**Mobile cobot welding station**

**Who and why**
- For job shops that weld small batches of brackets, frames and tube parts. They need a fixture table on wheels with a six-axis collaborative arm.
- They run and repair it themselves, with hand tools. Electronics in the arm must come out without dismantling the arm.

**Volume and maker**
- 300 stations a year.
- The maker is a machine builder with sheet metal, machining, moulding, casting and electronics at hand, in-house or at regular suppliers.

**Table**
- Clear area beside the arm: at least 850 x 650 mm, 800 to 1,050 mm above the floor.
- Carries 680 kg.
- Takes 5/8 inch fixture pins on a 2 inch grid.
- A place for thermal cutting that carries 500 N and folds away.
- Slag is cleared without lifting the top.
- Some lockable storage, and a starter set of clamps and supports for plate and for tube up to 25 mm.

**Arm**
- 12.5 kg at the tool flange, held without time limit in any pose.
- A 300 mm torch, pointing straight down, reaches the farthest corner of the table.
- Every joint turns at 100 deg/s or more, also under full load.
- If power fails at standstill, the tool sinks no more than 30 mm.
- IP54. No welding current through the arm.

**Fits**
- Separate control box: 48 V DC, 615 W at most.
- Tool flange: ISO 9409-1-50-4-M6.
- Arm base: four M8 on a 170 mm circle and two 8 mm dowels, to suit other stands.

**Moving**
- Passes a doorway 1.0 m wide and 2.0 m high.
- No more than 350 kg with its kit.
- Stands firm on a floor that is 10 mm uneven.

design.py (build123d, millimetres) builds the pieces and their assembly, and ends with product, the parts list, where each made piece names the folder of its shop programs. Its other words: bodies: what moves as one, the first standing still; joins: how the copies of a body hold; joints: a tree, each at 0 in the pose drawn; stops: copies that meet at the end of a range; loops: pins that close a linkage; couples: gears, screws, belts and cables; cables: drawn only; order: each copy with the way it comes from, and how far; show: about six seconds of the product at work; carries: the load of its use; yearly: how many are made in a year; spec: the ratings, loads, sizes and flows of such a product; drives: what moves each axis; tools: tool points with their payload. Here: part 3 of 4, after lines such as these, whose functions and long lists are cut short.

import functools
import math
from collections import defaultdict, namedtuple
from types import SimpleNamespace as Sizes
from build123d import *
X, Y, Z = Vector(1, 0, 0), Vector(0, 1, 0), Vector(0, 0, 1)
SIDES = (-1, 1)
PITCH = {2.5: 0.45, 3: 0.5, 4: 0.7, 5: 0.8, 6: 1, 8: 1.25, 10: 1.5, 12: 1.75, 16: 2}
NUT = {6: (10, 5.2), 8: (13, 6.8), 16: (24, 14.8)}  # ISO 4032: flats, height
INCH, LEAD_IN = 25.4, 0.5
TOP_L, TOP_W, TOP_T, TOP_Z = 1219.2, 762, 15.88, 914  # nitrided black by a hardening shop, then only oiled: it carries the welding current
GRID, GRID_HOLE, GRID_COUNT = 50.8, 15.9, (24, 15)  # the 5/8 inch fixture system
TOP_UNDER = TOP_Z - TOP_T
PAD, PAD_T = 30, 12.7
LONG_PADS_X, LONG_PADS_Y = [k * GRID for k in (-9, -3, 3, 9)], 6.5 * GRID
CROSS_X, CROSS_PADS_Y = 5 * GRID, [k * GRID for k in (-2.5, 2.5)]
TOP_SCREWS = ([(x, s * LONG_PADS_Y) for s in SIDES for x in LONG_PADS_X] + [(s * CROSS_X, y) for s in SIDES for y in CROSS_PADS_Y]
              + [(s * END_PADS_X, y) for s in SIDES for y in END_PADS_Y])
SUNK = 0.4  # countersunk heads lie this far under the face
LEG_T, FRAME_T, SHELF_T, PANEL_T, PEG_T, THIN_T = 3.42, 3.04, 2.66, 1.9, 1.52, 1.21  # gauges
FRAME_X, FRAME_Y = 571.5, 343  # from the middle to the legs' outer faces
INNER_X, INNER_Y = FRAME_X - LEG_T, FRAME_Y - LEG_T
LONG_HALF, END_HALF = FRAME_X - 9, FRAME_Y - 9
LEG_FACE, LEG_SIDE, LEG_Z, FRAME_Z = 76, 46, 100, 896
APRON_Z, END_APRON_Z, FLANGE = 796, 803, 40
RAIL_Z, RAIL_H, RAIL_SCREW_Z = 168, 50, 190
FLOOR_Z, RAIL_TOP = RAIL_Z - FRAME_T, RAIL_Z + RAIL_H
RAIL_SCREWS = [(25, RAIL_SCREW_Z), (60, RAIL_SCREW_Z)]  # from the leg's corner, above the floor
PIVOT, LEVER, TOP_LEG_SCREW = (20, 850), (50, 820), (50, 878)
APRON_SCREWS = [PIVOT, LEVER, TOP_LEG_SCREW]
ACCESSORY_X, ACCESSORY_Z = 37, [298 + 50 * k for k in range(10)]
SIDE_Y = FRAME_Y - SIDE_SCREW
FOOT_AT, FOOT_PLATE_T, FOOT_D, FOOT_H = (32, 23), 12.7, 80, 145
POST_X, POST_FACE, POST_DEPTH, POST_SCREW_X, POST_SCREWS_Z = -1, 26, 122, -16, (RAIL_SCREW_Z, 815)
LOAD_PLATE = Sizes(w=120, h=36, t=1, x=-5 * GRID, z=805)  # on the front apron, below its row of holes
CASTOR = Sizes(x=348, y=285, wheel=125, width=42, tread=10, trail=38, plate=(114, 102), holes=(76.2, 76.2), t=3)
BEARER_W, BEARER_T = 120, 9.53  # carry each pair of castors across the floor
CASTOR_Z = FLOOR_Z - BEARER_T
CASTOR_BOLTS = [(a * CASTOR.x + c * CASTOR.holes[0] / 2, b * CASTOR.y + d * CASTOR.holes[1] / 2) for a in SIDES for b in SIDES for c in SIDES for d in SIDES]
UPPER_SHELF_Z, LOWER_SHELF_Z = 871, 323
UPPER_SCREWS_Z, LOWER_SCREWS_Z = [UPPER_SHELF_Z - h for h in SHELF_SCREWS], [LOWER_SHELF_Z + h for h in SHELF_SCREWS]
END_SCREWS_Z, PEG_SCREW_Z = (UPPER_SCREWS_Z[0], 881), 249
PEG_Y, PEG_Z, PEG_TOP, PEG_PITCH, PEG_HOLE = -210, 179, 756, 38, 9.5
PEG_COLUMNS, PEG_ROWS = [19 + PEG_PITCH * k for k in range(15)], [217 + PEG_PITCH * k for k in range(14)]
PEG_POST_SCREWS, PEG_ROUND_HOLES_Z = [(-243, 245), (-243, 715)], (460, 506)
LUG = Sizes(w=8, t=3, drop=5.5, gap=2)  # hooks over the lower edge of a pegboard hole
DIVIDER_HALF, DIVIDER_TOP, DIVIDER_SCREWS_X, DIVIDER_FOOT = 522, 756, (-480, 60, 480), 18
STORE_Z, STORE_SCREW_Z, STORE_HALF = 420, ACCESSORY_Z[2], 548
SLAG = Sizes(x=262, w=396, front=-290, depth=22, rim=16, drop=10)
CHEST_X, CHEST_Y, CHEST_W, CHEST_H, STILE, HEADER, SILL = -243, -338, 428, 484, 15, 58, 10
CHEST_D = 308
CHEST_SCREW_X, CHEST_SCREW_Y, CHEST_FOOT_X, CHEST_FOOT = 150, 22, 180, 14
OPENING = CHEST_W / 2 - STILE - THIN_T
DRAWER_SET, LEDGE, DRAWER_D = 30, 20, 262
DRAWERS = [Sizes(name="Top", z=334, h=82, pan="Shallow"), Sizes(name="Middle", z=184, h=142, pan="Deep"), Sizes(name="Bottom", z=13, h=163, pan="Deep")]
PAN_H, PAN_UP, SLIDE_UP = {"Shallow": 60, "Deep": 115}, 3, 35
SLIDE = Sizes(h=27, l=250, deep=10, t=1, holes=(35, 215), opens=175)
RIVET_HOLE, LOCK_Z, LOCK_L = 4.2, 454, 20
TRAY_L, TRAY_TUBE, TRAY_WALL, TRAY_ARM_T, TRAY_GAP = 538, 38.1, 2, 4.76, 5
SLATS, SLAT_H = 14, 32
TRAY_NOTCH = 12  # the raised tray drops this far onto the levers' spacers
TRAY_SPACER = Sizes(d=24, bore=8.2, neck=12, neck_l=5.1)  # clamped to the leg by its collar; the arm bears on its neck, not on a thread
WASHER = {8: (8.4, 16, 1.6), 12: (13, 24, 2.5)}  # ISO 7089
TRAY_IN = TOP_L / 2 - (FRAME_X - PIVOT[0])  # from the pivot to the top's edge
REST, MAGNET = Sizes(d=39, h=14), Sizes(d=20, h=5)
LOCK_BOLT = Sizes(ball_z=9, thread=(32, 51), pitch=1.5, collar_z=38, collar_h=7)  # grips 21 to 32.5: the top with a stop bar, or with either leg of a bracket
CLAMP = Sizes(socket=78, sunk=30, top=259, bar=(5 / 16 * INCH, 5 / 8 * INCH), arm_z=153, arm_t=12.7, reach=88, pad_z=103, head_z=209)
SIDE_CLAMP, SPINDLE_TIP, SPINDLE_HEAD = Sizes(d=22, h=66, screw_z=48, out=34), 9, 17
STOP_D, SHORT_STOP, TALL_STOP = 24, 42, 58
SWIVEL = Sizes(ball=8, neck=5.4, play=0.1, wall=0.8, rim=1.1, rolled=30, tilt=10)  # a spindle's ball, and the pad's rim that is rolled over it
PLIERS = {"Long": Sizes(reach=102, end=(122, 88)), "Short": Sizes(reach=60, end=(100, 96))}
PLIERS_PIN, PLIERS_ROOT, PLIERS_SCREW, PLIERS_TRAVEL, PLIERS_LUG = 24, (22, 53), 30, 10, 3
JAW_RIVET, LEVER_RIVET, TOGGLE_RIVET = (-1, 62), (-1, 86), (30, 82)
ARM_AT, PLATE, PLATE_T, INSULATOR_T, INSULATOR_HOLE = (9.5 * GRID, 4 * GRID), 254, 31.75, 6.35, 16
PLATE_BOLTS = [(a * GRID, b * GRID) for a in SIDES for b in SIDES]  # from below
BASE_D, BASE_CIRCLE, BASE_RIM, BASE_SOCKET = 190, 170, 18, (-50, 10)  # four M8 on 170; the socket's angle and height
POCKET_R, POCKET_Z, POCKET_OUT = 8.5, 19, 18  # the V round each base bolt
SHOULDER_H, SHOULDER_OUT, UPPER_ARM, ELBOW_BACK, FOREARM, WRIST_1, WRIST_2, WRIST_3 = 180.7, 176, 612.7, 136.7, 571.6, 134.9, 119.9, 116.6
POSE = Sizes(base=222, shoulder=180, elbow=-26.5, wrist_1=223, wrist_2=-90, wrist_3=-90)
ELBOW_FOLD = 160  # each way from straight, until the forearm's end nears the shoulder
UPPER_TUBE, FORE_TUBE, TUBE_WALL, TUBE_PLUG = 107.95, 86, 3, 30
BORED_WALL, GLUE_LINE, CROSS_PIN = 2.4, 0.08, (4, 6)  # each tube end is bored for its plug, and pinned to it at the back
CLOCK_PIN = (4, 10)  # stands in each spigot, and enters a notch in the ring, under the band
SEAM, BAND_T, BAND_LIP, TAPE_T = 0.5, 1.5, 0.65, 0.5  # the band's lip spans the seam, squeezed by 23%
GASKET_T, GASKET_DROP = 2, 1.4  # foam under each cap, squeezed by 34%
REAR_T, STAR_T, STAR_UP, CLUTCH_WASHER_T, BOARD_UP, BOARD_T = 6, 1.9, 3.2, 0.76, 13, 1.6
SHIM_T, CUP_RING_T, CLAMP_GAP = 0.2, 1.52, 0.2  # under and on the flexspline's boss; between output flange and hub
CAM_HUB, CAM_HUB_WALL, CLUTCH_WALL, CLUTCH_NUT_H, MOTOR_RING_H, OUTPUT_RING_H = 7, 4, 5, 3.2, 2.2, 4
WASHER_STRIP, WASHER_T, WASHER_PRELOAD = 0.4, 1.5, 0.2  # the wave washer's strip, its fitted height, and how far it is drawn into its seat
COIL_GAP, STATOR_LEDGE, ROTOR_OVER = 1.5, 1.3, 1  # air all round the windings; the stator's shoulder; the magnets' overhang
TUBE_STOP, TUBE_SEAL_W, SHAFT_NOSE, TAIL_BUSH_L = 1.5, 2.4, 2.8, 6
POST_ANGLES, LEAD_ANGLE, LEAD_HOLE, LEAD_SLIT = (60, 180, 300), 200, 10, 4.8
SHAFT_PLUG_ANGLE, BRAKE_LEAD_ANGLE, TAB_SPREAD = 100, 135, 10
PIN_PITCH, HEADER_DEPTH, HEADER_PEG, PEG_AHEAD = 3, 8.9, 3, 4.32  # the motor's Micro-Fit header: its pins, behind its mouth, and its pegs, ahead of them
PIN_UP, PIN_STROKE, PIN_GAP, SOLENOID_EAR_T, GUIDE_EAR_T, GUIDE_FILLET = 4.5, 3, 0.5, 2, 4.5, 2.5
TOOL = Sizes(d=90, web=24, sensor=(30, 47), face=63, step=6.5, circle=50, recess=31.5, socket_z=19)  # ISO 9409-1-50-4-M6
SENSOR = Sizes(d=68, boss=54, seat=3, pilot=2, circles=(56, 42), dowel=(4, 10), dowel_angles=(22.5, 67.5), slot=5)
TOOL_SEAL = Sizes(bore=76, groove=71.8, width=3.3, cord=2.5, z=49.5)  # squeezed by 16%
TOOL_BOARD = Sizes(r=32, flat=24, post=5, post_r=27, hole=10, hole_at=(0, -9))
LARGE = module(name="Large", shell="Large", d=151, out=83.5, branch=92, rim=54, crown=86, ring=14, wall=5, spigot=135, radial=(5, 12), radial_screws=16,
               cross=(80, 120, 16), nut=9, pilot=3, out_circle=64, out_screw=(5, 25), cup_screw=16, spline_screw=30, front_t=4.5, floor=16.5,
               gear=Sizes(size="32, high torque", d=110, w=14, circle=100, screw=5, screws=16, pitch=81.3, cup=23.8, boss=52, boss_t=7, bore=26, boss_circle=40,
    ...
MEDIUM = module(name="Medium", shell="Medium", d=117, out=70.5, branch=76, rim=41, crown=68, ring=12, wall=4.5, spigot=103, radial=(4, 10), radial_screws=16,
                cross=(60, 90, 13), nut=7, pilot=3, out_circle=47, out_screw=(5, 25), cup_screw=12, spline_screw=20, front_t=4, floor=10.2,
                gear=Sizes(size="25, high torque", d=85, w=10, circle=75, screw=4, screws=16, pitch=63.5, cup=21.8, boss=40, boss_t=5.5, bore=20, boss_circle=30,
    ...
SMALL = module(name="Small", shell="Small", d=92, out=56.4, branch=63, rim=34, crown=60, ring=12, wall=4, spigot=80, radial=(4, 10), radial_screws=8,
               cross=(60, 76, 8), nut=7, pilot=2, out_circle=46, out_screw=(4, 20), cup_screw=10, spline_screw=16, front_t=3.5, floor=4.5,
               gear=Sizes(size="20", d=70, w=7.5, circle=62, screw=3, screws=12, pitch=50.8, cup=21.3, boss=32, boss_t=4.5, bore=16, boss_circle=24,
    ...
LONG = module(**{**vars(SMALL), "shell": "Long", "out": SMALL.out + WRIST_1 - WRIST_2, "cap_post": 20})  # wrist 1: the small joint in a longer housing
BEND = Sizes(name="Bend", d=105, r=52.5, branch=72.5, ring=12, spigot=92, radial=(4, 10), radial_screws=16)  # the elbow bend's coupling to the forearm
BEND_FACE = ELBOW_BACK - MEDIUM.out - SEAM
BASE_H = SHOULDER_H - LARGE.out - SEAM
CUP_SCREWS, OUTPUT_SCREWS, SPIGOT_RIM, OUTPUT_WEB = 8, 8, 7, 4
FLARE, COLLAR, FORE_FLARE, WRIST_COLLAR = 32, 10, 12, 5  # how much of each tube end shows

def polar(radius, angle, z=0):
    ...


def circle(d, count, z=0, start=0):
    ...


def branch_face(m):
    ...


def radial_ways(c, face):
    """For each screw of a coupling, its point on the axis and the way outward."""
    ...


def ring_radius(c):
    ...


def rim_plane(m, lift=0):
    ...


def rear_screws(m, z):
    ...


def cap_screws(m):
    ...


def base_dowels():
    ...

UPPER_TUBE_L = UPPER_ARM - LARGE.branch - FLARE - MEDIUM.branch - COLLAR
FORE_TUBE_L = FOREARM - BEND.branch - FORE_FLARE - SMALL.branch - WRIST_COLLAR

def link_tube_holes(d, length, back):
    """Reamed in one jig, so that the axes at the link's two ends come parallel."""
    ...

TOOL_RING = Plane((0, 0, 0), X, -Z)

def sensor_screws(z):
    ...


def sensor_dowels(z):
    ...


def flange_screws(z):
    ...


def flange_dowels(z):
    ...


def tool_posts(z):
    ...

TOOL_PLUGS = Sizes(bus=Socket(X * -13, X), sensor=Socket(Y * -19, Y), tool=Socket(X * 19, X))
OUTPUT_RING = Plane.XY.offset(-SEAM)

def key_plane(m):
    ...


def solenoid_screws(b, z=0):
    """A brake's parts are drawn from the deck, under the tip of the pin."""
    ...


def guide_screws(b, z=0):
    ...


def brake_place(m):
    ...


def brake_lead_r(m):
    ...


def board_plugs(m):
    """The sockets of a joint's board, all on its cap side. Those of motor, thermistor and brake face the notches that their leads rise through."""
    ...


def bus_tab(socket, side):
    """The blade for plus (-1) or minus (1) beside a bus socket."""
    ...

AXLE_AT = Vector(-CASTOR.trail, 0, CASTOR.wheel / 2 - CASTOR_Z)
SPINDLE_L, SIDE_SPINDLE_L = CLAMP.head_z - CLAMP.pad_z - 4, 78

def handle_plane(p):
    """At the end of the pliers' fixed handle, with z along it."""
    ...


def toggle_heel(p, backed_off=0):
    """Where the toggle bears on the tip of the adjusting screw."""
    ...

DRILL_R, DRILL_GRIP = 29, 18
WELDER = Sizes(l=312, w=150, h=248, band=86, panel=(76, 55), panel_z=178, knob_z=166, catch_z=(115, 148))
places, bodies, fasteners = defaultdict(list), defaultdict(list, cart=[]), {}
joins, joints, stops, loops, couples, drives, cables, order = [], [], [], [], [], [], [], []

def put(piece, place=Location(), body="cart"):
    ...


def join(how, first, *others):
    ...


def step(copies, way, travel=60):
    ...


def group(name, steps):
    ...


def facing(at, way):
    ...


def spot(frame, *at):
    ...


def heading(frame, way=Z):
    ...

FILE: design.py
def joint(name, kind, on, at, axis, **more):
    joints.append({"name": name, "type": kind, "on": on, "moves": more.pop("moves", name), "at": at, "axis": axis, **more})


def screw(kind, d, length, place, body="cart"):
    name = f"{kind} screw M{d}x{length}"
    fasteners[name] = {"bought": {"Cap": "ISO4762", "Button": "ISO7380", "Countersunk": "ISO10642", "Set": "ISO4026"}[kind] + f" M{d}x{length}",
                       "finish": "blackened steel" if d > 3 else "zinc steel"}
    return put(name, place, body)


def screws(kind, d, length, frame, spots, way, body="cart", travel=None):
    return step([screw(kind, d, length, frame * facing(p, way), body) for p in spots], heading(frame, way), travel or length + 2)


def bolts(d, spots, way, grip, nut_travel=None, travel=None):
    """Button screws whose heads face that way, each with a nut behind the grip."""
    length = next(n for n in (12, 16, 20, 25, 30) if n >= grip + NUT[d][1] + 1)
    return [screws("Button", d, length, Location(), spots, way, travel=travel),
            step([put(f"Nut M{d}", facing(Vector(p) - way * grip, -way)) for p in spots], -way, nut_travel or length - grip + 1)]


def turns(travel, d):
    """Degrees that a screw turns for that travel."""
    return round(360 * travel / PITCH[d])


CORNERS = [(a, b) for b in SIDES for a in SIDES]


def build_bottom_tray():
    floor = put("Floor", Pos(0, 0, FLOOR_Z))
    long = [put("Long rail", Rot(0, 0, angle) * Pos(0, -INNER_Y)) for angle in (0, 180)]
    ends = [put("End rail", Rot(0, 0, angle) * Pos(0, -LONG_HALF)) for angle in (90, 270)]
    bearers = [put("Bearer", Pos(s * CASTOR.x, 0, CASTOR_Z)) for s in SIDES]
    join("weld", floor, *long, *ends, *bearers)  # MIG stitches, as all welds of the frame
    for end in ends:
        join("weld", end, *long)
    nuts = [put("Weld nut M8", facing((CHEST_X + s * CHEST_SCREW_X, CHEST_Y + CHEST_SCREW_Y, RAIL_TOP - FRAME_T), -Z)) for s in SIDES]
    join("weld", long[0], *nuts)
    order.append(step(group("bottom tray", [step(floor, Z), step(long, Z), step(nuts, Y), step(ends, Z), step(bearers, -Z)]), Z))
    for k, (a, b) in enumerate(CORNERS, 1):
        at, fork, wheel = Pos(a * CASTOR.x, b * CASTOR.y, CASTOR_Z), f"castor {k}", f"wheel {k}"
        order.append(step([put("Castor plate", at), put("Castor fork", at, fork), put("Castor wheel", at, wheel), put("Castor tread", at, wheel)], Y * b, 150))
        joint(fork, "hinge", "cart", at.position, Z)
        joint(wheel, "hinge", fork, spot(at, AXLE_AT), Y)
    for under_rail in (True, False):
        order.extend(bolts(8, [(x, y, CASTOR_Z - CASTOR.t) for x, y in CASTOR_BOLTS if (abs(y) > INNER_Y - FLANGE) == under_rail], -Z, CASTOR.t + BEARER_T + FRAME_T * (1 + under_rail)))


def build_legs():
    for k, (a, b) in enumerate(CORNERS, 1):
        turn = Rot(0, 0, 90 + 90 * b)
        foot = Pos(a * (FRAME_X - FOOT_AT[0]), b * (FRAME_Y - FOOT_AT[1]))
        leg = put("Right leg" if a != b else "Left leg", Pos(a * FRAME_X, b * FRAME_Y) * turn)
        plate = put("Foot plate", foot * Pos(0, 0, LEG_Z) * turn * (Location() if a != b else Pos(0, 0, FOOT_PLATE_T) * Rot(0, 180, 0)))
        join("weld", leg, plate)
        order.append(step(group(f"leg {k}", [step(leg, Z), step(plate, -Z)]), Y * b, 80))
        heads, nuts = bolts(8, [(a * (FRAME_X - x), b * FRAME_Y, z) for x, z in RAIL_SCREWS], Y * b, LEG_T + FRAME_T)
        stem, lock_nut = put("Levelling foot", foot, f"foot {k}"), put("Nut M16", foot * Pos(0, 0, LEG_Z + FOOT_PLATE_T), f"foot {k}")
        order.extend([heads, {"put": nuts["put"], "path": [Y * b * -60, X * a * -60]}, step(stem, -Z, 50), {"put": [lock_nut], "path": [Z * 34, X * a * -70]}])
        # With its lock nut backed off a foot also goes 15 further down, and lifts the cart off its castors; the range ends at the floor
        joint(f"foot {k}", "screw", "cart", foot.position, Z, pitch=PITCH[16], range=[0, turns(FLOOR_Z - FOOT_H, 16)], holds_by=[lock_nut, plate])


def build_inner_sheets():
    order.append(step(put("Clamp rack", Pos(-INNER_X, 0)), X))
    order.extend(bolts(8, [(-FRAME_X, s * SIDE_Y, LOWER_SCREWS_Z[1]) for s in SIDES], -X, LEG_T + FRAME_T))
    order.append(step(put("Storage shelf"), -Y, 100))
    order.extend(bolts(6, [(s * (FRAME_X - ACCESSORY_X), FRAME_Y, STORE_SCREW_Z) for s in SIDES], Y, LEG_T + PEG_T, 100))
    order.append(step(put("Divider"), -Y))
    order.extend(bolts(6, [(x, DIVIDER_FOOT, RAIL_Z + PEG_T) for x in DIVIDER_SCREWS_X], Z, PEG_T + FRAME_T, travel=70))
    order.extend(bolts(6, [(x, 0, STORE_SCREW_Z) for x in DIVIDER_SCREWS_X], -Y, 2 * PEG_T))
    order.append(step(put("Pegboard"), Z))
    order.extend(bolts(8, [(FRAME_X, -SIDE_Y, PEG_SCREW_Z)], X, LEG_T + PEG_T))


def build_upper_frame():
    long = [put("Long apron", Rot(0, 0, angle) * Pos(0, -INNER_Y)) for angle in (0, 180)]
    cross = [put("Cross member", Rot(0, 0, angle) * Pos(-CROSS_X - FRAME_T / 2, 0)) for angle in (0, 180)]
    ends = [put("End apron", Rot(0, 0, angle) * Pos(-INNER_X, 0)) for angle in (0, 180)]
    pads = defaultdict(list)
    for x, y in TOP_SCREWS:
        carrier = long[y > 0] if abs(y) == LONG_PADS_Y else cross[x > 0] if abs(x) == CROSS_X else ends[x > 0]
        pads[carrier].append(put("Top pad", Pos(x, y, TOP_UNDER - PAD_T)))
        join("weld", carrier, pads[carrier][-1])
    runners = [put("Slag runner", Pos(s * SLAG.x, 0, APRON_Z) * Rot(0, 0, angle) * Pos(SLAG.w / 2, 0)) for s in SIDES for angle in (0, 180)]
    nuts = [put("Weld nut M8", facing((LEVER[0] - FRAME_X, s * (INNER_Y - FRAME_T), LEVER[1]), -Y * s)) for s in SIDES]
    for apron, nut in zip(long, nuts):
        join("weld", apron, nut, *cross, *runners)
    frame = group("upper frame", [step(long[0], Z), step(cross, Y), step(long[1], Y), step([p for c in long + cross for p in pads[c]], Z), step(nuts, Z, 90), step(runners, -Z)])
    order.append(step(frame, Z, 130))
    for s, end in zip(SIDES, ends):
        order.append(step(group(end.lower(), [step(end, Z), step(pads[end], Z)]), Z, 110))
        order.extend(bolts(8, [(s * FRAME_X, k * SIDE_Y, z) for k in SIDES for z in END_SCREWS_Z[s > 0:]], X * s, LEG_T + FRAME_T))
    for s in SIDES:
        spots = [(FRAME_X - x, z) for x, z in APRON_SCREWS] + [(TOP_LEG_SCREW[0] - FRAME_X, TOP_LEG_SCREW[1])]
        order.extend(bolts(8, [(x, s * FRAME_Y, z) for x, z in spots], Y * s, LEG_T + FRAME_T, 100))
    plate = put("Load plate", Pos(LOAD_PLATE.x, -INNER_Y, LOAD_PLATE.z))
    join("glue", plate, long[0])
    order.append(step(plate, -Y))


def build_pegboard_and_shelves():
    post, head = put("Centre post", Pos(POST_X, FRAME_T - INNER_Y)), put("Post head", Pos(0, FRAME_T - INNER_Y))
    join("weld", post, head)
    order.append(step(group("post", [step(post, Z), step(head, -Y)]), Y))
    order.extend(bolts(8, [(POST_SCREW_X, -INNER_Y, RAIL_SCREW_Z)], -Y, FRAME_T + PANEL_T, 100) + bolts(8, [(s * 100, -INNER_Y, POST_SCREWS_Z[1]) for s in SIDES], -Y, 2 * FRAME_T))
    order.extend(bolts(6, [(POST_X + PEG_T, y, z) for y, z in PEG_POST_SCREWS], X, PEG_T + PANEL_T))
    for z, turn, heights in ((LOWER_SHELF_Z, 0, LOWER_SCREWS_Z), (UPPER_SHELF_Z, 180, UPPER_SCREWS_Z)):
        order.append(step(put("Side shelf", Pos(FRAME_X, 0, z) * Rot(turn, 0, 0)), X))
        for s in SIDES:
            for height in heights:
                behind = FRAME_T if height > APRON_Z else PEG_T * (s < 0)
                order.extend(bolts(8, [(FRAME_X + SHELF_T, s * SIDE_Y, height)], X, SHELF_T + LEG_T + behind, 130))
    hung = ([("Bin", 13 - 3 * k, 12, LUG.t) for k in range(5)] + [("Single hook", 2 * k, 7, 0) for k in range(6)] + [("Double hook", 1 + 2 * k, 2, 0) for k in range(6)])
    for piece, column, row, above in hung:
        copy = put(piece, Pos(PEG_COLUMNS[column], PEG_Y, PEG_ROWS[row] - PEG_HOLE / 2 + above))
        join("rests", copy, "Pegboard-1")
        order.append({"put": [copy], "path": [Z * (LUG.drop + 0.5), Y * -8] + [X * -90] * (column > 12)})  # the first bin goes in behind the leg


def build_chest():
    at, t = Pos(CHEST_X, CHEST_Y, RAIL_TOP), THIN_T
    bottom, top, back = put("Chest bottom", at), put("Chest top", at), put("Chest back", at * Pos(0, CHEST_D))
    sides = [put("Chest side", at * Pos(0, (CHEST_D + t) / 2) * Rot(0, 0, angle) * Pos(-CHEST_W / 2, 0)) for angle in (0, 180)]
    slide = {(d.name, s): at * Pos(s * OPENING, DRAWER_SET + 4, d.z + SLIDE_UP) * Rot(0, 90 + 90 * s, 0) for d in DRAWERS for s in SIDES}
    steps, rails = [step(bottom, Z), step(sides, Z)], {}
    for s, side in zip(SIDES, sides):
        liner = put("Chest liner", at * Pos(s * (OPENING + t / 2) - t / 2, 0))
        rails[s] = [put("Slide outer rail", slide[d.name, s]) for d in DRAWERS]
        rivets = [put("Rivet", slide[d.name, s] * facing((SLIDE.t, y, 0), X)) for d in DRAWERS for y in SLIDE.holes]
        steps.append(step(group(liner.lower(), [step(liner, Z), step(rails[s], X * -s), step(rivets, X * -s, 20)]), X * -s))
        join("weld", side, bottom, top, back, liner)  # TIG tacks
    nuts = [put("Weld nut M8", at * Pos(s * CHEST_FOOT_X, CHEST_D + CHEST_FOOT, t - RAIL_H)) for s in SIDES]
    join("weld", back, *nuts)
    barrel_at = at * Plane((0, 0, LOCK_Z), X, -Y).location
    steps += [step(top, Z, 70), step(put("Lock barrel", barrel_at), -Y), step(put("Lock nut", barrel_at * Pos(0, 0, -t - 3)), Y, 24),
              step(put("Lock plug", barrel_at, "lock"), Y, 34), step(back, Y), step(nuts, Z)]
    joint("lock", "hinge", "cart", barrel_at.position, Y, range=[0, 90], holds_by=["Lock plug-1", "Lock barrel-1"])  # locks the top drawer only
    order.append({"put": [group("chest", steps)], "path": [[0, 0, RAIL_H + 2], [0, -400, 0]]})
    order.append(screws("Button", 8, 16, at, [(s * CHEST_SCREW_X, CHEST_SCREW_Y, t) for s in SIDES], Z, travel=40))
    order.append(screws("Button", 8, 12, at, [(s * CHEST_FOOT_X, CHEST_D + CHEST_FOOT, -RAIL_H - FRAME_T) for s in SIDES], -Z))
    for k, d in enumerate(DRAWERS):
        body, place = f"{d.name.lower()} drawer", at * Pos(0, 0, d.z)
        pan, front = put(f"{d.pan} drawer pan", place, body), put(f"{d.name} drawer front", place, body)
        pull = put("Drawer pull", place * Pos(0, DRAWER_SET - LEDGE - 4, d.h), body)
        join("weld", pan, front)  # spot welds
        join("glue", pull, front)
        steps = [step(pan, Z), step(front, -Y), step(pull, -Y)]
        for s in SIDES:
            rail = put("Slide inner rail", slide[d.name, s], body)
            steps += [step(rail, X * s), step([put("Rivet", slide[d.name, s] * facing((SLIDE.deep - SLIDE.t, y, 0), -X), body) for y in SLIDE.holes], X * s, 20)]
        order.append(step(group(body, steps), -Y, 320))
        joint(body, "slide", "cart", place.position, -Y, range=[0, SLIDE.opens], comes_out=True)
        stops.append({"joint": body, "at": 0, "between": [rail, rails[1][k]]})

def build_cutting_tray():
    at, level = Pos(PIVOT[0] - FRAME_X, 0, PIVOT[1]), TOP_Z - PIVOT[1]
    face, lift = FRAME_Y + TRAY_GAP + TRAY_ARM_T, (Z - X).normalized()
    arms = [put("Tray arm", at * Pos(0, s * (face - TRAY_ARM_T / 2) + TRAY_ARM_T / 2) * Rot(90, 0, 0), "tray") for s in SIDES]
    tubes = [put("Tray tube", at * Pos(-TRAY_IN - x, 0, level - TRAY_TUBE / 2), "tray") for x in (TRAY_TUBE / 2, TRAY_L - TRAY_TUBE / 2)]
    slats = [put("Slat", at * Pos(TRAY_TUBE - TRAY_IN - TRAY_L, (k - (SLATS - 1) / 2) * GRID, level - 3), "tray") for k in range(SLATS)]
    for tube in tubes:
        join("weld", tube, *arms, *slats)
    weldment = group("tray weldment", [step(tubes[0], Z), step(arms, -Z), step(tubes[1], Z), step(slats, Z)])
    spacers = [step([put("Tray spacer", facing((x - FRAME_X, s * FRAME_Y, z), Y * s)) for x, z in (PIVOT, LEVER)], -Y * s, 20) for s in SIDES]
    order.append(step(group("tray", [step(weldment, Z), *spacers]), -X, 120))
    for s, name in zip(SIDES, ("front lever", "rear lever")):
        pivot, lever = [Vector(x - FRAME_X, s * FRAME_Y, z) for x, z in (PIVOT, LEVER)]
        neck, arm = Y * s * (TRAY_GAP + TRAY_SPACER.neck_l), Y * s * (face - FRAME_Y)
        order.append(step([put("Washer M8", facing(pivot + neck, Y * s)), put("Washer M12", facing(lever + arm, Y * s))], Y * s, 20))
        order.append(screws("Button", 8, 30, Location(), [pivot + neck + Y * s * WASHER[8][2]], Y * s))
        order.append(step(put("Clamping lever", Plane(lever + arm + Y * s * WASHER[12][2], -Z, Y * s).location, name), Y * s, 30))
        order.append(step(put("Lock nut M8", facing(pivot - Y * s * (LEG_T + FRAME_T), -Y * s)), -Y * s, 100))  # drawn tight on the spacer, on which the arm stays free
        joint(name, "screw", "cart", lever, Y * s, pitch=PITCH[8], range=[0, 60])  # one swing; the handle ratchets on until the stud is out
    joint("tray", "turn-slide", "cart", at.position - lift * TRAY_NOTCH, lift, about=-Y, range={"slide": [0, TRAY_NOTCH], "turn": [0, 90]},
          after={"front lever": 60, "rear lever": 60, "tray.slide": TRAY_NOTCH}, holds_by=["Washer M12-1", arms[0]])
    stops.append({"joint": "tray.slide", "at": 0, "between": [tubes[0], "Top-1"]})


PLATE_AT = Pos(*ARM_AT, TOP_Z)


def build_top():
    heads = -TOP_T - 5.5  # under bush and washer
    order.extend([step(put("Top", Pos(0, 0, TOP_Z)), Z), screws("Countersunk", 8, 25, Location(), [(x, y, TOP_Z - SUNK) for x, y in TOP_SCREWS], Z),
                  step(put("Insulator", PLATE_AT), Z), step(put("Arm plate", PLATE_AT * Pos(0, 0, INSULATOR_T)), Z),
                  step([put("Insulating bush", PLATE_AT * Pos(x, y, -TOP_T)) for x, y in PLATE_BOLTS], -Z, 200),
                  step([put("Washer M12", PLATE_AT * Pos(x, y, heads)) for x, y in PLATE_BOLTS], -Z, 200),
                  screws("Cap", 12, 45, PLATE_AT, [(x, y, heads) for x, y in PLATE_BOLTS], -Z, travel=200)])
    for s, name in zip(SIDES, ("left slag tray", "right slag tray")):
        at = Pos(s * SLAG.x, 0, APRON_Z - SLAG.drop + THIN_T)
        tray = put("Slag tray", at, name)
        order.append(step(tray, Y, 650))
        joint(name, "slide", "cart", at.position, Y, range=[0, round(INNER_Y - SLAG.front)], comes_out=True)
        stops.append({"joint": name, "at": 0, "between": [tray, "Long apron-2"]})


def dowel(size, frame, spots, way, holder, body):
    """Pins that are pressed into the holder, each standing on its spot."""
    pins = [put("Dowel pin {}x{}".format(*size), frame * facing(p, way), body) for p in spots]
    join("press", holder, *pins)
    return step(pins, heading(frame, way), 20)


def clock_pin(c, face, holder, body):
    return dowel(CLOCK_PIN, face, [(ring_radius(c) - LEAD_IN - CLOCK_PIN[1], 0, -c.ring / 2)], X, holder, body)


def build_joint(name, m, frame, clock, case, output):
    """Builds one joint module; case and output are the bodies of its housing and of its output flange, which stands turned by clock."""
    at, up, rotor = frame * Pos(0, 0, -m.out), heading(frame), name + " rotor"
    clocked, boss, ring_at = at * Rot(0, 0, clock), m.cup_s + m.gear.boss_t, at * Pos(0, 0, m.reader_s) * Rot(0, 0, LEAD_ANGLE)

    def part(piece, body, s=0):
        return put(f"{m.name} {piece}", (clocked if body == output else at) * Pos(0, 0, s), body)

    def ball_bearing(s):
        return [part("bearing outer ring", case, s), part("bearing inner ring", rotor, s)]

    housing, stator, windings = put(f"{m.shell} housing", frame, case), part("stator", case), part("windings", case)
    shaft, magnets, cam = part("rotor shaft", rotor), part("rotor", rotor), part("wave generator", rotor)
    front, seal, rear = part("front flange", case), part("shaft seal", case, m.front_s + 1), part("rear flange", case)
    front_ball, rear_ball = ball_bearing(m.ball_s), ball_bearing(m.rear_ball_s)
    bush = put("Lead bush", at * Pos(polar(m.lead_r, LEAD_ANGLE, m.deck_s)), case)
    hub, tube, cup = part("output hub", output), part("cable tube", output), part("flexspline", output)
    dowels = [put("Dowel pin {}x{}".format(*m.dowel), clocked * Pos(p), output) for p in circle(m.out_circle, 2, m.hub_s - m.dowel[1] / 2)]
    disc, star, nut = part("disc spring", rotor, m.disc_s), part("brake star", name + " clutch", m.star_s), part("clutch nut", rotor, m.clutch_s)
    washer = part("wave washer", case, m.rear_ball_s + m.ball[2])  # preloads the two ball bearings
    motor_ring, output_ring = part("motor encoder ring", rotor, m.shaft_end - MOTOR_RING_H), put(f"{m.name} output encoder ring", ring_at, output)
    tube_seal, tail_bush = part("tube seal", rotor, m.shaft_s), part("tail bush", rotor, m.shaft_end - TAIL_BUSH_L)  # keep the grease in the gear, and the tube centred
    key = put("Key {0}x{0}x{1}".format(*m.key), at * key_plane(m).location, rotor)
    for pair in ((stator, housing), (magnets, shaft), (motor_ring, shaft), (front_ball[0], front)):
        join("glue", *pair)
    for pair in ((seal, front), (front_ball[1], shaft), (rear_ball[1], shaft), (tube_seal, shaft), (tail_bush, shaft), (tube, hub), (bush, rear), *[(pin, hub) for pin in dowels]):
        join("press", *pair)
    input_side = group(name + " input", [step(shaft, up), step(tube_seal, -up), step(tail_bush, up), step(magnets, up, 70), step(front_ball, -up),
                                         step(part("retaining ring", rotor, m.retainer_s), -up), step(rear_ball, up), step(front, -up),
                                         step(seal, -up), step(key, heading(at, X)), step(cam, -up), step(part("circlip", rotor, m.cam_s - m.clip.t), -up, 10)])
    output_side = group(name + " output", [step(hub, up), step(dowels, -up), step(part("friction shim", output, m.cup_s - SHIM_T), up), step(cup, up), step(part("cup ring", output, boss), up),
                                           screws("Cap", m.gear.screw, m.cup_screw, clocked, circle(m.gear.boss_circle, CUP_SCREWS, boss + CUP_RING_T), Z, output),
                                           step(tube, up), step([part("cross roller outer ring", case), part("cross roller inner ring", output)], -up)])
    b, brake_at = m.brake, at * Pos(brake_place(m))
    brake_side = group(name + " rear", [step(rear, up), step(put(f"{b.name} guide", brake_at, case), up), screws("Cap", b.screw, 10, brake_at, guide_screws(b, GUIDE_EAR_T), Z, case),
                                        step([put(f"{b.name} solenoid", brake_at, case), put(f"{b.name} pin", brake_at, name + " brake")], heading(at, Y)),
                                        screws("Cap", 2.5, 6, brake_at, solenoid_screws(b, SOLENOID_EAR_T), Z, case)])

    def standoffs(length, s):
        return step([put(f"Standoff M3x{length}", at * Pos(polar(m.post_r, angle, s)), case) for angle in POST_ANGLES], up, 8)

    steps = [step(housing, up), step([stator, windings], up, 110), step(input_side, -up, 140), step(part("circular spline", case), -up, 80),
             screws("Cap", m.gear.screw, m.spline_screw, at, circle(m.gear.circle, m.gear.screws, m.spline_s), -Z, case),
             step(output_side, -up, 150), step(part("ring nut", case), -up), step(flange := part("output flange", output), -up), clock_pin(m, clocked * OUTPUT_RING.location, flange, output),
             screws("Cap", *m.out_screw, clocked, circle(m.out_circle, OUTPUT_SCREWS, -OUTPUT_WEB, 22.5), -Z, output),
             step(washer, up, 80), step(brake_side, up, 80), screws("Cap", m.rear_screw, 12, at, rear_screws(m, m.deck_s), Z, case), step(bush, up),
             step(disc, up), step(friction := part("clutch washer", rotor, m.star_s - CLUTCH_WASHER_T), up), step(star, up), step(part("clutch washer", rotor, m.star_s + STAR_T), up),
             step(nut, up), step(motor_ring, up),
             standoffs(BOARD_UP, m.deck_s), step(part("board", case, m.board_s), up), standoffs(m.cap_post, m.board_s + BOARD_T), step(output_ring, up),
             screws("Set", 2.5, 4, ring_at, [(m.tube.d / 2 + 4, 0, OUTPUT_RING_H / 2)], X, output, m.encoder / 2 - m.tube.d / 2 + 1)]
    moving = [dict(name=rotor, kind="hinge", on=case, at=frame.position, axis=up),
              dict(name=name + " clutch", kind="hinge", on=rotor, at=frame.position, axis=up, holds_by=[friction, star]),  # slips if the mains fail in motion; at shoulder and elbow it may also slip at standstill
              dict(name=name + " brake", kind="slide", on=case, at=spot(brake_at, 0, 0, PIN_UP), axis=heading(at, -Y), range=[0, PIN_STROKE])]
    return Sizes(name=name, m=m, frame=frame, at=at, up=up, case=case, output=output, housing=housing, group=group(name, steps), motor=[stator, magnets], gear=[cam, cup], moving=moving)


def couple(c, face, body):
    """The ring of radial screws of a coupling, and the slide ring and band that cover it."""
    for at, way in radial_ways(c, Plane.XY):
        way_in = screws("Countersunk", *c.radial, face, [at + way * (ring_radius(c) - SUNK)], way, body, 30)
        if c is BEND and way.X > 0.9:  # the two beside the elbow's housing are brought in from the side
            way_in = {"put": way_in["put"], "path": [heading(face, way) * 15, heading(face, Y) * math.copysign(120, way.Y)]}
        order.append(way_in)
    for piece in ("slide ring", "seam band"):
        order.append({"put": [put(f"{c.name} {piece}", face, body)], "in_place": "opened"})  # the ring is split; the band is stretched over from the housing


def build_link(name, face, d, length, back, ends, far_turn):
    """A tube with its two bonded end pieces, standing on a coupling; they are pinned before the glue sets."""
    (near, near_ring, near_length), (far, far_ring, far_length) = ends
    tube_at, far_face, body, up = face * Pos(0, 0, near_length), face * Pos(0, 0, near_length + length + far_length) * far_turn, name.lower().removesuffix(" tube"), heading(face)
    tube, pieces = put(name, tube_at, body), (put(near, face, body), put(far, far_face, body))
    join("glue", tube, *pieces)
    steps = [step(tube, up), step(pieces[0], -up), step(pieces[1], up), clock_pin(near_ring, face, pieces[0], body), clock_pin(far_ring, far_face, pieces[1], body)]
    steps += [dowel(CROSS_PIN, tube_at, [hole.at - back * (CROSS_PIN[1] + 0.1)], back, piece, body) for hole, piece in zip(link_tube_holes(d, length, back), pieces)]
    order.append(step(group(name.lower(), steps), up, 30))


FOOT_FRAME = PLATE_AT * Pos(0, 0, INSULATOR_T + PLATE_T)
J1 = FOOT_FRAME * Pos(0, 0, SHOULDER_H) * Rot(0, 0, POSE.base)
J2 = J1 * Pos(SHOULDER_OUT, 0) * Rot(0, 90, 0) * Rot(0, 0, POSE.shoulder)
J3 = J2 * Pos(UPPER_ARM, 0) * Rot(0, 0, 180)
BEND_FRAME = J3 * Pos(0, 0, -ELBOW_BACK) * Rot(0, 0, POSE.elbow)
J4 = BEND_FRAME * Pos(FOREARM, 0) * Rot(0, 180, 0)
J5 = J4 * Pos(0, 0, -WRIST_1) * Rot(0, 0, POSE.wrist_1) * Rot(0, -90, 0)
J6 = J5 * Pos(0, 0, -WRIST_2) * Rot(0, 0, POSE.wrist_2) * Rot(0, -90, 0)
TOOL_FRAME = J6 * Pos(0, 0, -SMALL.out - SEAM) * Rot(0, 0, POSE.wrist_3) * Rot(180, 0, 0)
TOOL_BOARD_FRAME = TOOL_FRAME * Pos(0, 0, TOOL.web - TOOL_BOARD.post) * Rot(180, 0, 0)


def build_tool_end():
    out, (back, front), half = heading(TOOL_FRAME), TOOL.sensor, SENSOR.dowel[1] / 2
    flange, housing = put("Tool flange", TOOL_FRAME, "tool"), put("Tool housing", TOOL_FRAME, "tool")
    pinned = group("tool housing", [step(housing, out), dowel(SENSOR.dowel, TOOL_FRAME, sensor_dowels(back - half), Z, housing, "tool")])
    steps = [step(flange, out), dowel(SENSOR.dowel, TOOL_FRAME, flange_dowels(front + half), -Z, flange, "tool"), step(put("Tool seal", TOOL_FRAME * Pos(0, 0, TOOL_SEAL.z), "tool"), -out),
             step(put("Force sensor", TOOL_FRAME, "tool"), -out), screws("Cap", 4, 12, TOOL_FRAME, flange_screws(front - 5), -Z, "tool"),
             step(pinned, -out), screws("Cap", 4, 16, TOOL_FRAME, sensor_screws(TOOL.web), -Z, "tool"),
             step(put("Tool socket", TOOL_FRAME * facing((TOOL.d / 2, 0, TOOL.socket_z), X), "tool"), heading(TOOL_FRAME, X)),
             step([put(f"Standoff M3x{TOOL_BOARD.post}", TOOL_FRAME * facing(p, -Z), "tool") for p in tool_posts(TOOL.web)], -out, 30),
             step(put("Tool board", TOOL_BOARD_FRAME, "tool"), -out), screws("Button", 3, 5, TOOL_BOARD_FRAME, tool_posts(BOARD_T), Z, "tool", 30)]
    order.append(step(group("tool end", steps), out, 30))


def build_arm():
    order.append(step([put("Dowel pin 8x20", FOOT_FRAME * Pos(p - Z * 11)) for p in base_dowels()], Z))
    join("press", "Arm plate-1", "Dowel pin 8x20-1", "Dowel pin 8x20-2")
    order.extend([step(put("Base foot", FOOT_FRAME), Z), screws("Cap", 8, 35, FOOT_FRAME, circle(BASE_CIRCLE, 4, POCKET_Z), Z)])
    order.append(step(put("Base socket", FOOT_FRAME * facing(polar(BASE_D / 2, *BASE_SOCKET), polar(1, BASE_SOCKET[0]))), polar(1, BASE_SOCKET[0]), 20))
    axes = []

    def axis(name, m, frame, clock, parent, child, housing_moves=False, span=(-360, 360)):
        j = build_joint(name, m, frame, clock, *((child, parent) if housing_moves else (parent, child)))
        j.branch = frame * branch_face(m).location
        order.append(step(j.group, j.up if housing_moves else heading(frame, -X), 30))
        joint(name, "hinge", parent, frame.position, j.up, moves=child, range=list(span))
        for inner in j.moving:
            joint(**inner)
        couples.append({"follows": name + " rotor", "drive": name, "ratio": 100 if housing_moves else -100, "between": j.gear, "unit": True})
        drives.append({"joint": name, "by": j.motor, "rated": m.rated, "peak": m.peak, "speed": m.speed, "brake": True})
        axes.append(j)
        return j

    base = axis("base", LARGE, J1, -POSE.base, "cart", "turret", housing_moves=True)
    couple(LARGE, FOOT_FRAME * Pos(0, 0, BASE_H), "cart")
    shoulder = axis("shoulder", LARGE, J2, 180 - POSE.shoulder, "turret", "upper arm", housing_moves=True)
    couple(LARGE, base.branch, "turret")
    build_link("Upper arm tube", shoulder.branch, UPPER_TUBE, UPPER_TUBE_L, -Y, [("Shoulder flare", LARGE, FLARE), ("Elbow collar", MEDIUM, COLLAR)], Rot(180, 0, 0))
    couple(LARGE, shoulder.branch, "upper arm")
    elbow = axis("elbow", MEDIUM, J3, POSE.elbow, "upper arm", "forearm", span=[s * ELBOW_FOLD - 180 - POSE.elbow for s in SIDES])
    couple(MEDIUM, elbow.branch, "upper arm")
    order.append(step(put("Elbow bend", BEND_FRAME, "forearm"), -elbow.up, 30))
    couple(MEDIUM, BEND_FRAME * Pos(0, 0, BEND_FACE), "forearm")
    bend_end = BEND_FRAME * branch_face(BEND).location
    build_link("Forearm tube", bend_end, FORE_TUBE, FORE_TUBE_L, Y, [("Forearm flare", BEND, FORE_FLARE), ("Wrist collar", SMALL, WRIST_COLLAR)], Rot(0, 180, 0))
    couple(BEND, bend_end, "forearm")
    for name, m, frame, clock, parent, child in (("wrist 1", LONG, J4, POSE.wrist_1 + 180, "forearm", "first wrist link"),
                                                 ("wrist 2", SMALL, J5, POSE.wrist_2 + 180, "first wrist link", "second wrist link"),
                                                 ("wrist 3", SMALL, J6, POSE.wrist_3, "second wrist link", "tool")):
        couple(m, axis(name, m, frame, clock, parent, child).branch, parent)
    build_tool_end()
    couple(SMALL, TOOL_FRAME * TOOL_RING.location, "tool")
    for j in axes:
        gasket = put(f"{j.m.name} cap gasket", j.frame * rim_plane(j.m, -GASKET_DROP).location, j.case)
        join("glue", gasket, j.housing)
        order.extend([step(gasket, j.up, 35), step(put(f"{j.m.name} cap", j.frame, j.case), j.up, 35), screws("Button", 3, 6, j.frame, cap_screws(j.m), Z, j.case, 35)])
    return axes


def build_kit():
    def on_top(piece, x, y, lift=0, body="cart"):
        return put(piece, Pos(x * GRID, y * GRID, TOP_Z + lift), body)

    def stand(copy, *others):
        join("rests", copy, "Top-1")
        order.append(step([copy, *others], Z, 30))

    def spindle(name, piece, length, bar, place, on, nut):
        shaft, pad = put(piece, place, name), put("Clamp pad", place, name + " pad")
        handle = put(bar[0], place * facing((-bar[1] / 2, 0, length - 8), X), name)
        knobs = [put("Tommy bar knob", place * facing((s * (bar[1] / 2 - 1.5), 0, length - 8), X * s), name) for s in SIDES if on != "cart"]
        join("press", handle, shaft, *knobs)
        joint(name, "screw", on, place.position, heading(place), pitch=PITCH[10], range=[turns(nut[1] + SPINDLE_HEAD - length, 10), turns(nut[0] - SPINDLE_TIP, 10)])
        joint(name + " pad", "ball", name, spot(place, 0, 0, SWIVEL.ball / 2), heading(place), range=[-SWIVEL.tilt, SWIVEL.tilt], holds_by="load")
        return [step(shaft, heading(place), 80), step(pad, -heading(place)), step(handle, heading(place, X)), *[step(knob, heading(place, X * s), 10) for s, knob in zip(SIDES, knobs)]]

    rows = [("Block spacer", -5.5, -6, 4), ("V pad", -1.5, -6, 2), ("Stop bar", -6.55, -4.9, 8), ("Tall angle bracket", -8.3, -2.2, 2), ("Short angle bracket", 1.6, -2.1, 2),
            ("V block", -6.5, -2, 8), ("Short stop", -6.5, 2, 2), ("Tall stop", -4.5, 2, 4), ("Locating pin", -0.5, 2, 2)]  # in grid pitches
    for piece, x, y, count in rows:
        for k in range(count):
            stand(on_top(piece, x + k, y))
    for k in range(10):
        name, b = f"lock bolt collar {k + 1}", LOCK_BOLT
        stand(on_top("Lock bolt", k - 7, -0.2), on_top("Lock bolt collar", k - 7, -0.2, b.collar_z, name))
        joint(name, "screw", "cart", places["Lock bolt"][k].position, Z, pitch=b.pitch, range=[360 * (z - b.collar_z) / b.pitch for z in (b.thread[0], b.thread[1] - b.collar_h)])
    for k in range(12):
        stand(rest := on_top("Magnetic rest", k - 8.5, -1))
        order.append(step(magnet := on_top("Magnet", k - 8.5, -1, REST.h - MAGNET.h), Z))
        join("glue", magnet, rest)
    for k, x in enumerate((-3.5, -1.5), 1):
        jaw, at = f"post clamp {k}", Pos(x * GRID, 4 * GRID, TOP_Z)
        socket, post, arm = put("Clamp socket", at), put("Clamp post", at), put("Clamp arm", at * Pos(0, 0, CLAMP.arm_z), jaw)
        join("weld", socket, post)
        join("rests", socket, "Top-1")
        joint(jaw, "slide", "cart", at.position, Z, range=[TALL_STOP - CLAMP.pad_z, CLAMP.top - CLAMP.arm_z], comes_out=True, holds_by=[arm, post])  # down to the stop that stands under it
        turning = spindle(jaw + " screw", "Clamp spindle", SPINDLE_L, ("Long tommy bar", 80), at * Pos(0, -CLAMP.reach, CLAMP.pad_z + 4) * Rot(0, 0, 60), jaw,
                          [CLAMP.arm_z + z - CLAMP.pad_z - 4 for z in (0, CLAMP.arm_t)])
        order.append(step(group(jaw, [step(socket, Z), step(post, Z), step(arm, Z, 120), *turning]), Z, 30))
    for k, x in enumerate((-5.5, -0.5), 1):
        body = on_top("Side clamp body", x, 4)
        join("rests", body, "Top-1")
        at = Pos(x * GRID, 4 * GRID - SIDE_CLAMP.out, TOP_Z + SIDE_CLAMP.screw_z) * Rot(-90, 0, 0) * Rot(0, 0, 50)
        turning = spindle(f"side clamp {k}", "Side spindle", SIDE_SPINDLE_L, ("Short tommy bar", 32), at, "cart", [SIDE_CLAMP.out + s * SIDE_CLAMP.d / 2 for s in SIDES])
        order.append(step(group(f"side clamp {k}", [step(body, Z), *turning]), Z, 30))
    for k, (x, y, size) in enumerate(((-8.5, 4, "Long"), (-6.5, 3, "Short"), (1.5, 3, "Short"), (2.5, 4, "Long")), 1):
        p, at, (jaw, lever, toggle, crank) = PLIERS[size], Pos(x * GRID, y * GRID, TOP_Z), [f"pliers {k} {part}" for part in ("jaw", "lever", "toggle", "crank")]
        frame, *links = [on_top(f"{size} pliers", x, y)] + [on_top(f"{size} pliers {body.split()[-1]}", x, y, 0, body) for body in (jaw, lever, toggle)]
        stand(on_top(f"{size} pliers pin", x, y), frame, *links, put(f"{size} pliers crank", at * handle_plane(p).location, crank))
        joint(jaw, "hinge", "cart", spot(at, 0, *JAW_RIVET), X)
        joint(lever, "hinge", jaw, spot(at, 0, *LEVER_RIVET), X, range=[0, 45], holds_by=[links[1], links[2]])
        joint(toggle, "hinge", lever, spot(at, 0, *TOGGLE_RIVET), X)
        loops.append({"between": [toggle, "cart"], "at": spot(at, 0, *toggle_heel(p)), "axis": X})  # the heel stays where the screw is set
        joint(crank, "screw", "cart", spot(at, 0, *p.end), handle_plane(p).z_dir, pitch=PITCH[8], range=[0, turns(PLIERS_TRAVEL, 8)])


def lay_out_props():
    def lay(pieces, *under):
        copies = [put(piece, place) for piece, place in pieces]
        join("rests", copies[0], *under)
        order.append(step(copies, Z, 30))

    upper = Pos(0, 0, UPPER_SHELF_Z)
    hammer, drill_at = upper * Pos(728, -295) * Rot(0, 0, 35), upper * Pos(712, -166) * Rot(0, 0, 45)
    lay([("Laptop", upper * Pos(738, 172))], "Side shelf-2")
    lay([("Hammer head", hammer), ("Hammer handle", hammer)], "Side shelf-2")
    lay([(piece, drill_at) for piece in ("Drill battery", "Drill body", "Drill chuck")], "Side shelf-2")
    reach = 270  # the rule leans from the shelf onto the drill's grip
    lean = math.degrees(math.atan2(DRILL_R, reach) + math.asin(DRILL_GRIP / math.hypot(DRILL_R, reach)))
    lay([("Rule", drill_at * Pos(66, -reach) * Rot(0, 0, 90) * Rot(0, -lean, 0))], "Side shelf-2", "Drill body-1")
    welder = Pos(772, -106, LOWER_SHELF_Z + SHELF_T)
    lay([("Power source", welder), ("Power source top", welder), *[("Power source panel", welder * Rot(0, 0, a) * Pos(0, -WELDER.w / 2)) for a in (0, 180)]], "Side shelf-1")


build_bottom_tray()
build_legs()
build_inner_sheets()
build_upper_frame()
build_pegboard_and_shelves()
build_chest()
build_cutting_tray()
build_top()
AXES = build_arm()
build_kit()
lay_out_props()


# ================================================================ leads
# Plus and minus end in flag receptacles of two widths, the white four-core lead in a keyed 1.25 mm plug; all pass the cable tubes ready made, the plug first.
BUS_LEADS, LEAD_D, WRIST_LEAD_D, THIN_LEAD_D, LEAD_PITCH, LEAD_BEND = ("red plastic", "white plastic", "black plastic"), 2.2, 1.8, 1.2, 2.5, 7.5
PLUG_UP, PLUG_IN, FLAG_UP = 2.2, 3, 8  # where a lead ends in its plug, or on its blade


def waypoints(body, frame, points):
    return [[body, spot(frame, at), heading(frame, Vector(way).normalized())] for at, way in points]


def backward(run):
    return [[body, at, -way] for body, at, way in run[::-1]]


def plugged(socket, top, aside=0):
    """The end of a lead in a socket on a board whose face lies at top."""
    at = socket.mouth + Z.cross(socket.way) * aside + Z * (top + PLUG_UP)
    return [(at - socket.way * PLUG_IN, socket.way), (at + socket.way, socket.way)]


def bus_end(socket, top, k):
    return [(bus_tab(socket, k) + Z * (top + FLAG_UP), socket.way)] if k else plugged(socket, top)


def through_shaft(j, k):
    """From the board in a bow over the encoder ring, and down the cable tube, along which it twists as the joint turns."""
    socket, top = board_plugs(j.m).shaft, j.m.board_s + BOARD_T
    middle = Z * top - Z.cross(socket.way) * k * LEAD_PITCH
    arch = [(middle + Z * (3 + LEAD_BEND) - socket.way * r, socket.way) for r in (j.m.encoder / 2 - 5, LEAD_BEND)]
    return waypoints(j.case, j.at, [*bus_end(socket, top, k), *arch, (middle + Z * 3, -Z), (middle - Z * 20, -Z)])


def through_branch(j, k):
    """From the board down past the rear flange, and out through the branch."""
    m, aside, top = j.m, Y * -k * LEAD_PITCH, j.m.board_s + BOARD_T - j.m.out
    edge = aside * 2 + X * (m.sleeve + 3.5) + Z * (top - 5)
    return waypoints(j.case, j.frame, [*bus_end(board_plugs(m).branch, top, k), (edge, -Z), (aside + Vector(m.r + 2, 0, 10), (1, 0, -1)), (aside + X * (m.branch + 6), X)])


def stator_lead(j, socket, offset, aside=0):
    """From its plug down through the board's notch and the bush to the windings; offset is its place in the bush."""
    m = j.m
    falling = [(polar(m.lead_r, LEAD_ANGLE, s) + offset, -Z) for s in (m.deck_s + 0.8, m.rear_s - COIL_GAP)]
    return waypoints(j.case, j.at, [*plugged(socket, m.board_s + BOARD_T, aside), *falling])


def brake_lead(j):
    """From its plug down through the board's notch to the solenoid's side."""
    m, b = j.m, j.m.brake
    coil = brake_place(m) + Vector(-b.w / 2, b.guide + 2, 6.5)
    return waypoints(j.case, j.at, [*plugged(board_plugs(m).brake, m.board_s + BOARD_T), (polar(brake_lead_r(m), BRAKE_LEAD_ANGLE, m.board_s - 1), -Z), (coil - X * 3, X), (coil, X)])


def lead(run, finish, d=LEAD_D):
    cables.append({"d": d, "finish": finish, "through": run})


def lay_leads(base, shoulder, elbow, wrist_1, wrist_2, wrist_3):
    inward = -polar(1, BASE_SOCKET[0])
    for k, finish in enumerate(BUS_LEADS, -1):
        aside, across = Y * -k * LEAD_PITCH, Z.cross(inward) * k * LEAD_PITCH
        foot = waypoints("cart", FOOT_FRAME, [(across + polar(r, *BASE_SOCKET), inward) for r in (BASE_D / 2 - 12, 50)] + [(across + Z * z, Z) for z in (60, BASE_H)])
        bend = waypoints("forearm", BEND_FRAME, [(aside + Z * (BEND_FACE - MEDIUM.ring), -Z), (aside + X * (BEND.branch - BEND.ring), X)])
        lead(foot + backward(through_shaft(base, k)), finish)
        lead(through_branch(base, k) + backward(through_shaft(shoulder, k)), finish)
        lead(through_branch(shoulder, k) + backward(through_branch(elbow, -k)), finish)
        lead(through_shaft(elbow, k) + bend + backward(through_branch(wrist_1, k)), finish)
        lead(through_shaft(wrist_1, k) + backward(through_branch(wrist_2, k)), finish, WRIST_LEAD_D)
        lead(through_shaft(wrist_2, k) + backward(through_branch(wrist_3, k)), finish, WRIST_LEAD_D)
        tool = waypoints("tool", TOOL_BOARD_FRAME, [*bus_end(TOOL_PLUGS.bus, BOARD_T, k), (aside + Z * (BOARD_T + FLAG_UP + LEAD_BEND), Z)])
        lead(through_shaft(wrist_3, k) + backward(tool), finish, WRIST_LEAD_D)
    under = TOOL.web - TOOL_BOARD.post
    lead(waypoints("tool", TOOL_BOARD_FRAME, [*plugged(TOOL_PLUGS.tool, BOARD_T), ((TOOL.d / 2 - 8, 0, under - TOOL.socket_z), X)]), "black plastic", 3)
    lead(waypoints("tool", TOOL_BOARD_FRAME, [*plugged(TOOL_PLUGS.sensor, BOARD_T), *[((*TOOL_BOARD.hole_at, z), -Z) for z in (-4, under - TOOL.sensor[0])]]), "grey plastic", WRIST_LEAD_D)
    for j in AXES:
        motor, plugs = j.m.motor, board_plugs(j.m)
        for k, finish in enumerate(("yellow plastic", "green plastic", "blue plastic"), -1):  # a phase's strands are shared among its pins
            lead(stator_lead(j, plugs.motor, polar(-k * (motor.lead + 0.1), LEAD_ANGLE), k * PIN_PITCH * motor.pins), finish, motor.lead)
        lead(stator_lead(j, plugs.thermistor, polar(2.4, LEAD_ANGLE - 90)), "grey plastic", THIN_LEAD_D)
        lead(brake_lead(j), "black plastic", THIN_LEAD_D)


lay_leads(*AXES)


SHOW_POSES = [((24, -3, -38, -20, 0, 0), 0.9), ((54, 35, -66, -8, -26, -180), 1.2), ((55, 20, -42, 2, -26, -180), 0.8), ((58, 6, -22, 9, -26, -180), 0.8),
              ((58, -2, -23, -31, -4, 0), 1), ((34, -9, -17, -31, 6, 180), 1), ((0, 0, 0, 0, 0, 0), 1)]
SHOW = [{"move": {j.name: angle for j, angle in zip(AXES, angles)}, "seconds": seconds} for angles, seconds in SHOW_POSES]

# ================================================================ list of pieces
STEEL, SHEET, TURNING_STEEL, SHAFT_STEEL, CLAMP_STEEL = "mild steel S235", "steel DC01", "free-cutting steel 11SMnPb30", "steel C45", "alloy steel 42CrMo4"
HUB_STEEL = "alloy steel 42CrMo4"  # quenched and tempered as sold, about 30 HRC
ALU, CASTING = "aluminium 6061-T6", "aluminium A356"
BLACK, GREY = "#2e2e30 paint", "#939396 paint"
LOCK_BOLT_UNIT = "adjustable ball lock bolt 5/8 inch, grip 21 to 32.5"
CASTOR_UNIT = "swivel castor with brake, 125 x 42 PU, 155 high, 300 kg"
SLIDE_UNIT = "detachable ball slide 27 x 250 with hold-in detent, opens 175, 12 kg"
LOCK_UNIT = "cam lock 19 x 20, cam 45"


def made(name, material, finish, **more):
    return {name: {"folder": name.lower().replace(" ", "_"), "material": material, "finish": finish, **more}}


def bought(name, material, finish, grams, **more):
    return {"bought": name, "material": material, "finish": finish, "grams": grams, **more}


def thread(male, d, start, end, pitch=None):
    return {"male": male, "d": d, "pitch": pitch or PITCH[d], "from": start, "to": end}


def joint_units(m):
    """The bought parts of one joint size."""
    g, motor, disc, keep = m.gear, m.motor, m.disc, m.retainer
    gear = f"strain wave reducer, cup component set {g.size}, hub bored {m.journal} with keyway, 100 to 1, " + "{} N m, average {}, peak {}".format(*g.torque)
    drive = f"frameless torque motor {motor.d} x {motor.stack}, 48 V, {motor.amps} A, {motor.torque} N m, wound for {motor.rpm} rpm, with 10k thermistor"
    tracks = f"axial nonius encoder ring {m.encoder}, {m.head[2]} and {m.head[2] - 1} pole pairs of {m.head[1]} mm on a steel back"
    cross, ball = "sealed crossed roller bearing {} x {} x {}".format(*m.cross), "thin section ball bearing {} x {} x {}".format(*m.ball)

    def grams(bore, outside, width, share):
        return round(share * math.pi / 4 * (outside ** 2 - bore ** 2) * width * 0.0078, 1)

    units = {"cross roller outer ring": bought(cross, "bearing steel", "ground steel", grams(*m.cross, 0.52)),
             "cross roller inner ring": bought(cross, "bearing steel", "ground steel", grams(*m.cross, 0.38)),
             "circular spline": bought(gear, "cast iron", "grey steel", g.grams[0]),
             "flexspline": bought(gear, "alloy steel", "bright steel", g.grams[1]),
             "wave generator": bought(gear, "bearing steel", "bright steel", g.grams[2]),
             "stator": bought(drive, "laminated silicon steel", "steel", motor.grams[0]),
             "windings": bought(drive, "copper, potted", "copper", motor.grams[1]),
             "rotor": bought(drive, "steel ring with neodymium magnets", "nickel", motor.grams[2]),
             "bearing outer ring": bought(ball, "bearing steel", "steel", grams(*m.ball, 0.45)),
             "bearing inner ring": bought(ball, "bearing steel", "steel", grams(*m.ball, 0.25)),
             "shaft seal": bought(f"shaft seal {m.ball[0]} x {m.seal[0]} x {m.seal[1]}", "rubber NBR", "black rubber", grams(m.ball[0], *m.seal, 0.25)),
             "friction shim": bought(f"diamond-coated friction shim for cup set {g.size}", "spring steel", "nickel", grams(g.bore, g.boss, SHIM_T, 0.88)),
             "circlip": bought(f"shaft circlip DIN 471 {m.journal} x {m.clip.t}", "spring steel", "blackened steel", grams(m.clip.groove, 1.2 * m.journal, m.clip.t, 1), flexible=True),
             "retaining ring": bought(f"light spiral retaining ring for shaft {m.ball[0]}, groove {keep.groove} x {keep.width}", "spring steel", "blackened steel",
                                      grams(keep.groove, keep.groove + 2 * keep.wall, keep.t, 1), flexible=True),
             "wave washer": bought(f"wave spring washer {m.ball[1] - 5} x {m.ball[1] - 0.4} x {WASHER_STRIP}, free height {m.washer_free}", "spring steel", "blackened steel",
                                   grams(m.ball[1] - 5, m.ball[1] - 0.4, WASHER_STRIP, 1), flexible=True),
             "disc spring": bought(f"disc spring {disc.d} x {disc.bore} x {disc.t}, free height {disc.free}", "spring steel", "blackened steel", grams(disc.bore, disc.d, disc.t, 1)),
             "tube seal": bought(f"rotary lip seal {m.tube.d} x {m.tube_seal} x {TUBE_SEAL_W}", "rubber FKM", "black rubber", grams(m.tube.d, m.tube_seal, TUBE_SEAL_W, 0.25)),
             "tail bush": bought(f"dry plain bush {m.tube.d} x {m.tube.bush} x {TAIL_BUSH_L}, PTFE lined", "bronze", "bronze", grams(m.tube.d, m.tube.bush, TAIL_BUSH_L, 1)),
             "motor encoder ring": bought(f"{tracks}, bore {m.ring_seat}", "stainless steel 430", "dark grey", grams(m.ring_seat, m.encoder, MOTOR_RING_H, 0.8)),
             "output encoder ring": bought(f"{tracks}, bore {m.tube.d}, with set screw thread", "stainless steel 430", "dark grey",
                                           grams(m.tube.d, m.encoder, OUTPUT_RING_H, 0.9), threads=[thread(False, 2.5, *[(d / 2, 0, OUTPUT_RING_H / 2) for d in (m.tube.d, m.encoder)])])}
    return {f"{m.name} {name}": unit for name, unit in units.items()}


def brake_unit(b):
    name = f"pin solenoid 12 V {b.watts} W, hardened pin {b.pin}, stroke {PIN_STROKE}, sprung out"
    return {f"{b.name} solenoid": bought(name, "zinc steel", "zinc steel", b.grams[0]), f"{b.name} pin": bought(name, "hardened steel", "steel", b.grams[1])}


def pliers_unit(size, frame, jaw, lever):
    name, handle = f"plug-in locking pliers 5/8 inch, {size.lower()} jaw", handle_plane(PLIERS[size])
    parts = {"": bought(name, "steel", "chrome", frame, threads=[thread(False, 8, handle.origin, handle.offset(-PLIERS_SCREW).origin)]),
             " jaw": bought(name, "steel", "chrome", jaw), " lever": bought(name, "steel", "chrome", lever), " toggle": bought(name, "steel", "chrome", 11),
             " pin": bought(name, "steel", "blackened steel", 65), " crank": bought(name, "steel", "blackened steel", 30, threads=[thread(True, 8, Z * 5, Z * -PLIERS_SCREW)])}
    return {f"{size} pliers{part}": unit for part, unit in parts.items()}


def copies(name, piece):
    return [place * piece for place in places[name]]


pieces = {
    **made("Top", "structural steel S355", "blackened steel"),
    **made("Top pad", STEEL, BLACK),
    **made("Foot plate", STEEL, BLACK, threads=[thread(False, 16, Z * 0, Z * FOOT_PLATE_T)]),
    **made("Right leg", STEEL, BLACK),
    **made("Left leg", STEEL, BLACK),
    **made("Long apron", STEEL, BLACK),
    **made("End apron", STEEL, BLACK),
    **made("Cross member", STEEL, BLACK),
    **made("Long rail", STEEL, BLACK),
    **made("End rail", STEEL, BLACK),
    **made("Floor", STEEL, BLACK),
    **made("Centre post", STEEL, BLACK),
    **made("Post head", STEEL, BLACK),
    **made("Side shelf", STEEL, BLACK),
    **made("Clamp rack", STEEL, BLACK),
    **made("Divider", SHEET, BLACK),

    **made("Storage shelf", SHEET, BLACK),
    **made("Slag tray", SHEET, BLACK),
    **made("Slag runner", SHEET, BLACK),
    **made("Pegboard", SHEET, "#f5b800 paint"),
    **made("Bin", "PP", "#f7b500 plastic"),
    **made("Chest side", SHEET, BLACK),
    **made("Chest liner", SHEET, BLACK),
    **made("Chest top", SHEET, BLACK),
    **made("Chest bottom", SHEET, BLACK),
    **made("Chest back", SHEET, BLACK),
    **made("Shallow drawer pan", SHEET, BLACK),
    **made("Deep drawer pan", SHEET, BLACK),
    **made("Top drawer front", SHEET, BLACK),
    **made("Middle drawer front", SHEET, BLACK),
    **made("Bottom drawer front", SHEET, BLACK),
    **made("Drawer pull", "PVC", "#f5c400 plastic"),
    **made("Tray arm", STEEL, BLACK),
    **made("Slat", STEEL, BLACK),
    **made("Tray tube", STEEL, BLACK),
    **made("Tray spacer", SHAFT_STEEL, "blackened steel"),
    **made("Short stop", TURNING_STEEL, "blackened steel"),
    **made("Tall stop", TURNING_STEEL, "blackened steel"),
    **made("Locating pin", TURNING_STEEL, "blackened steel"),
    **made("Block spacer", TURNING_STEEL, "blackened steel"),
    **made("Magnetic rest", TURNING_STEEL, "blackened steel"),
    **made("V block", ALU, "aluminium"),
    **made("V pad", ALU, "aluminium"),
    **made("Stop bar", STEEL, "nickel"),
    **made("Tall angle bracket", STEEL, "blackened steel"),
    **made("Short angle bracket", STEEL, "blackened steel"),
    **made("Clamp socket", CLAMP_STEEL, "blackened steel"),
    **made("Clamp post", CLAMP_STEEL, "steel"),
    **made("Clamp arm", CLAMP_STEEL, "zinc steel", threads=[thread(False, 10, (0, -CLAMP.reach, 0), (0, -CLAMP.reach, CLAMP.arm_t))]),
    **made("Clamp spindle", TURNING_STEEL, "zinc steel", threads=[thread(True, 10, Z * SPINDLE_TIP, Z * (SPINDLE_L - SPINDLE_HEAD - 4))]),
    **made("Side spindle", TURNING_STEEL, "zinc steel", threads=[thread(True, 10, Z * SPINDLE_TIP, Z * (SIDE_SPINDLE_L - SPINDLE_HEAD - 4))]),
    **made("Clamp pad", "cold-heading steel C10C", "zinc steel", set=True),
    **made("Side clamp body", TURNING_STEEL, "blackened steel", threads=[thread(False, 10, *[(0, s * SIDE_CLAMP.d / 2, SIDE_CLAMP.screw_z) for s in SIDES])]),
    **made("Arm plate", ALU, BLACK),
    **made("Insulator", "phenolic laminate", "black plastic"),
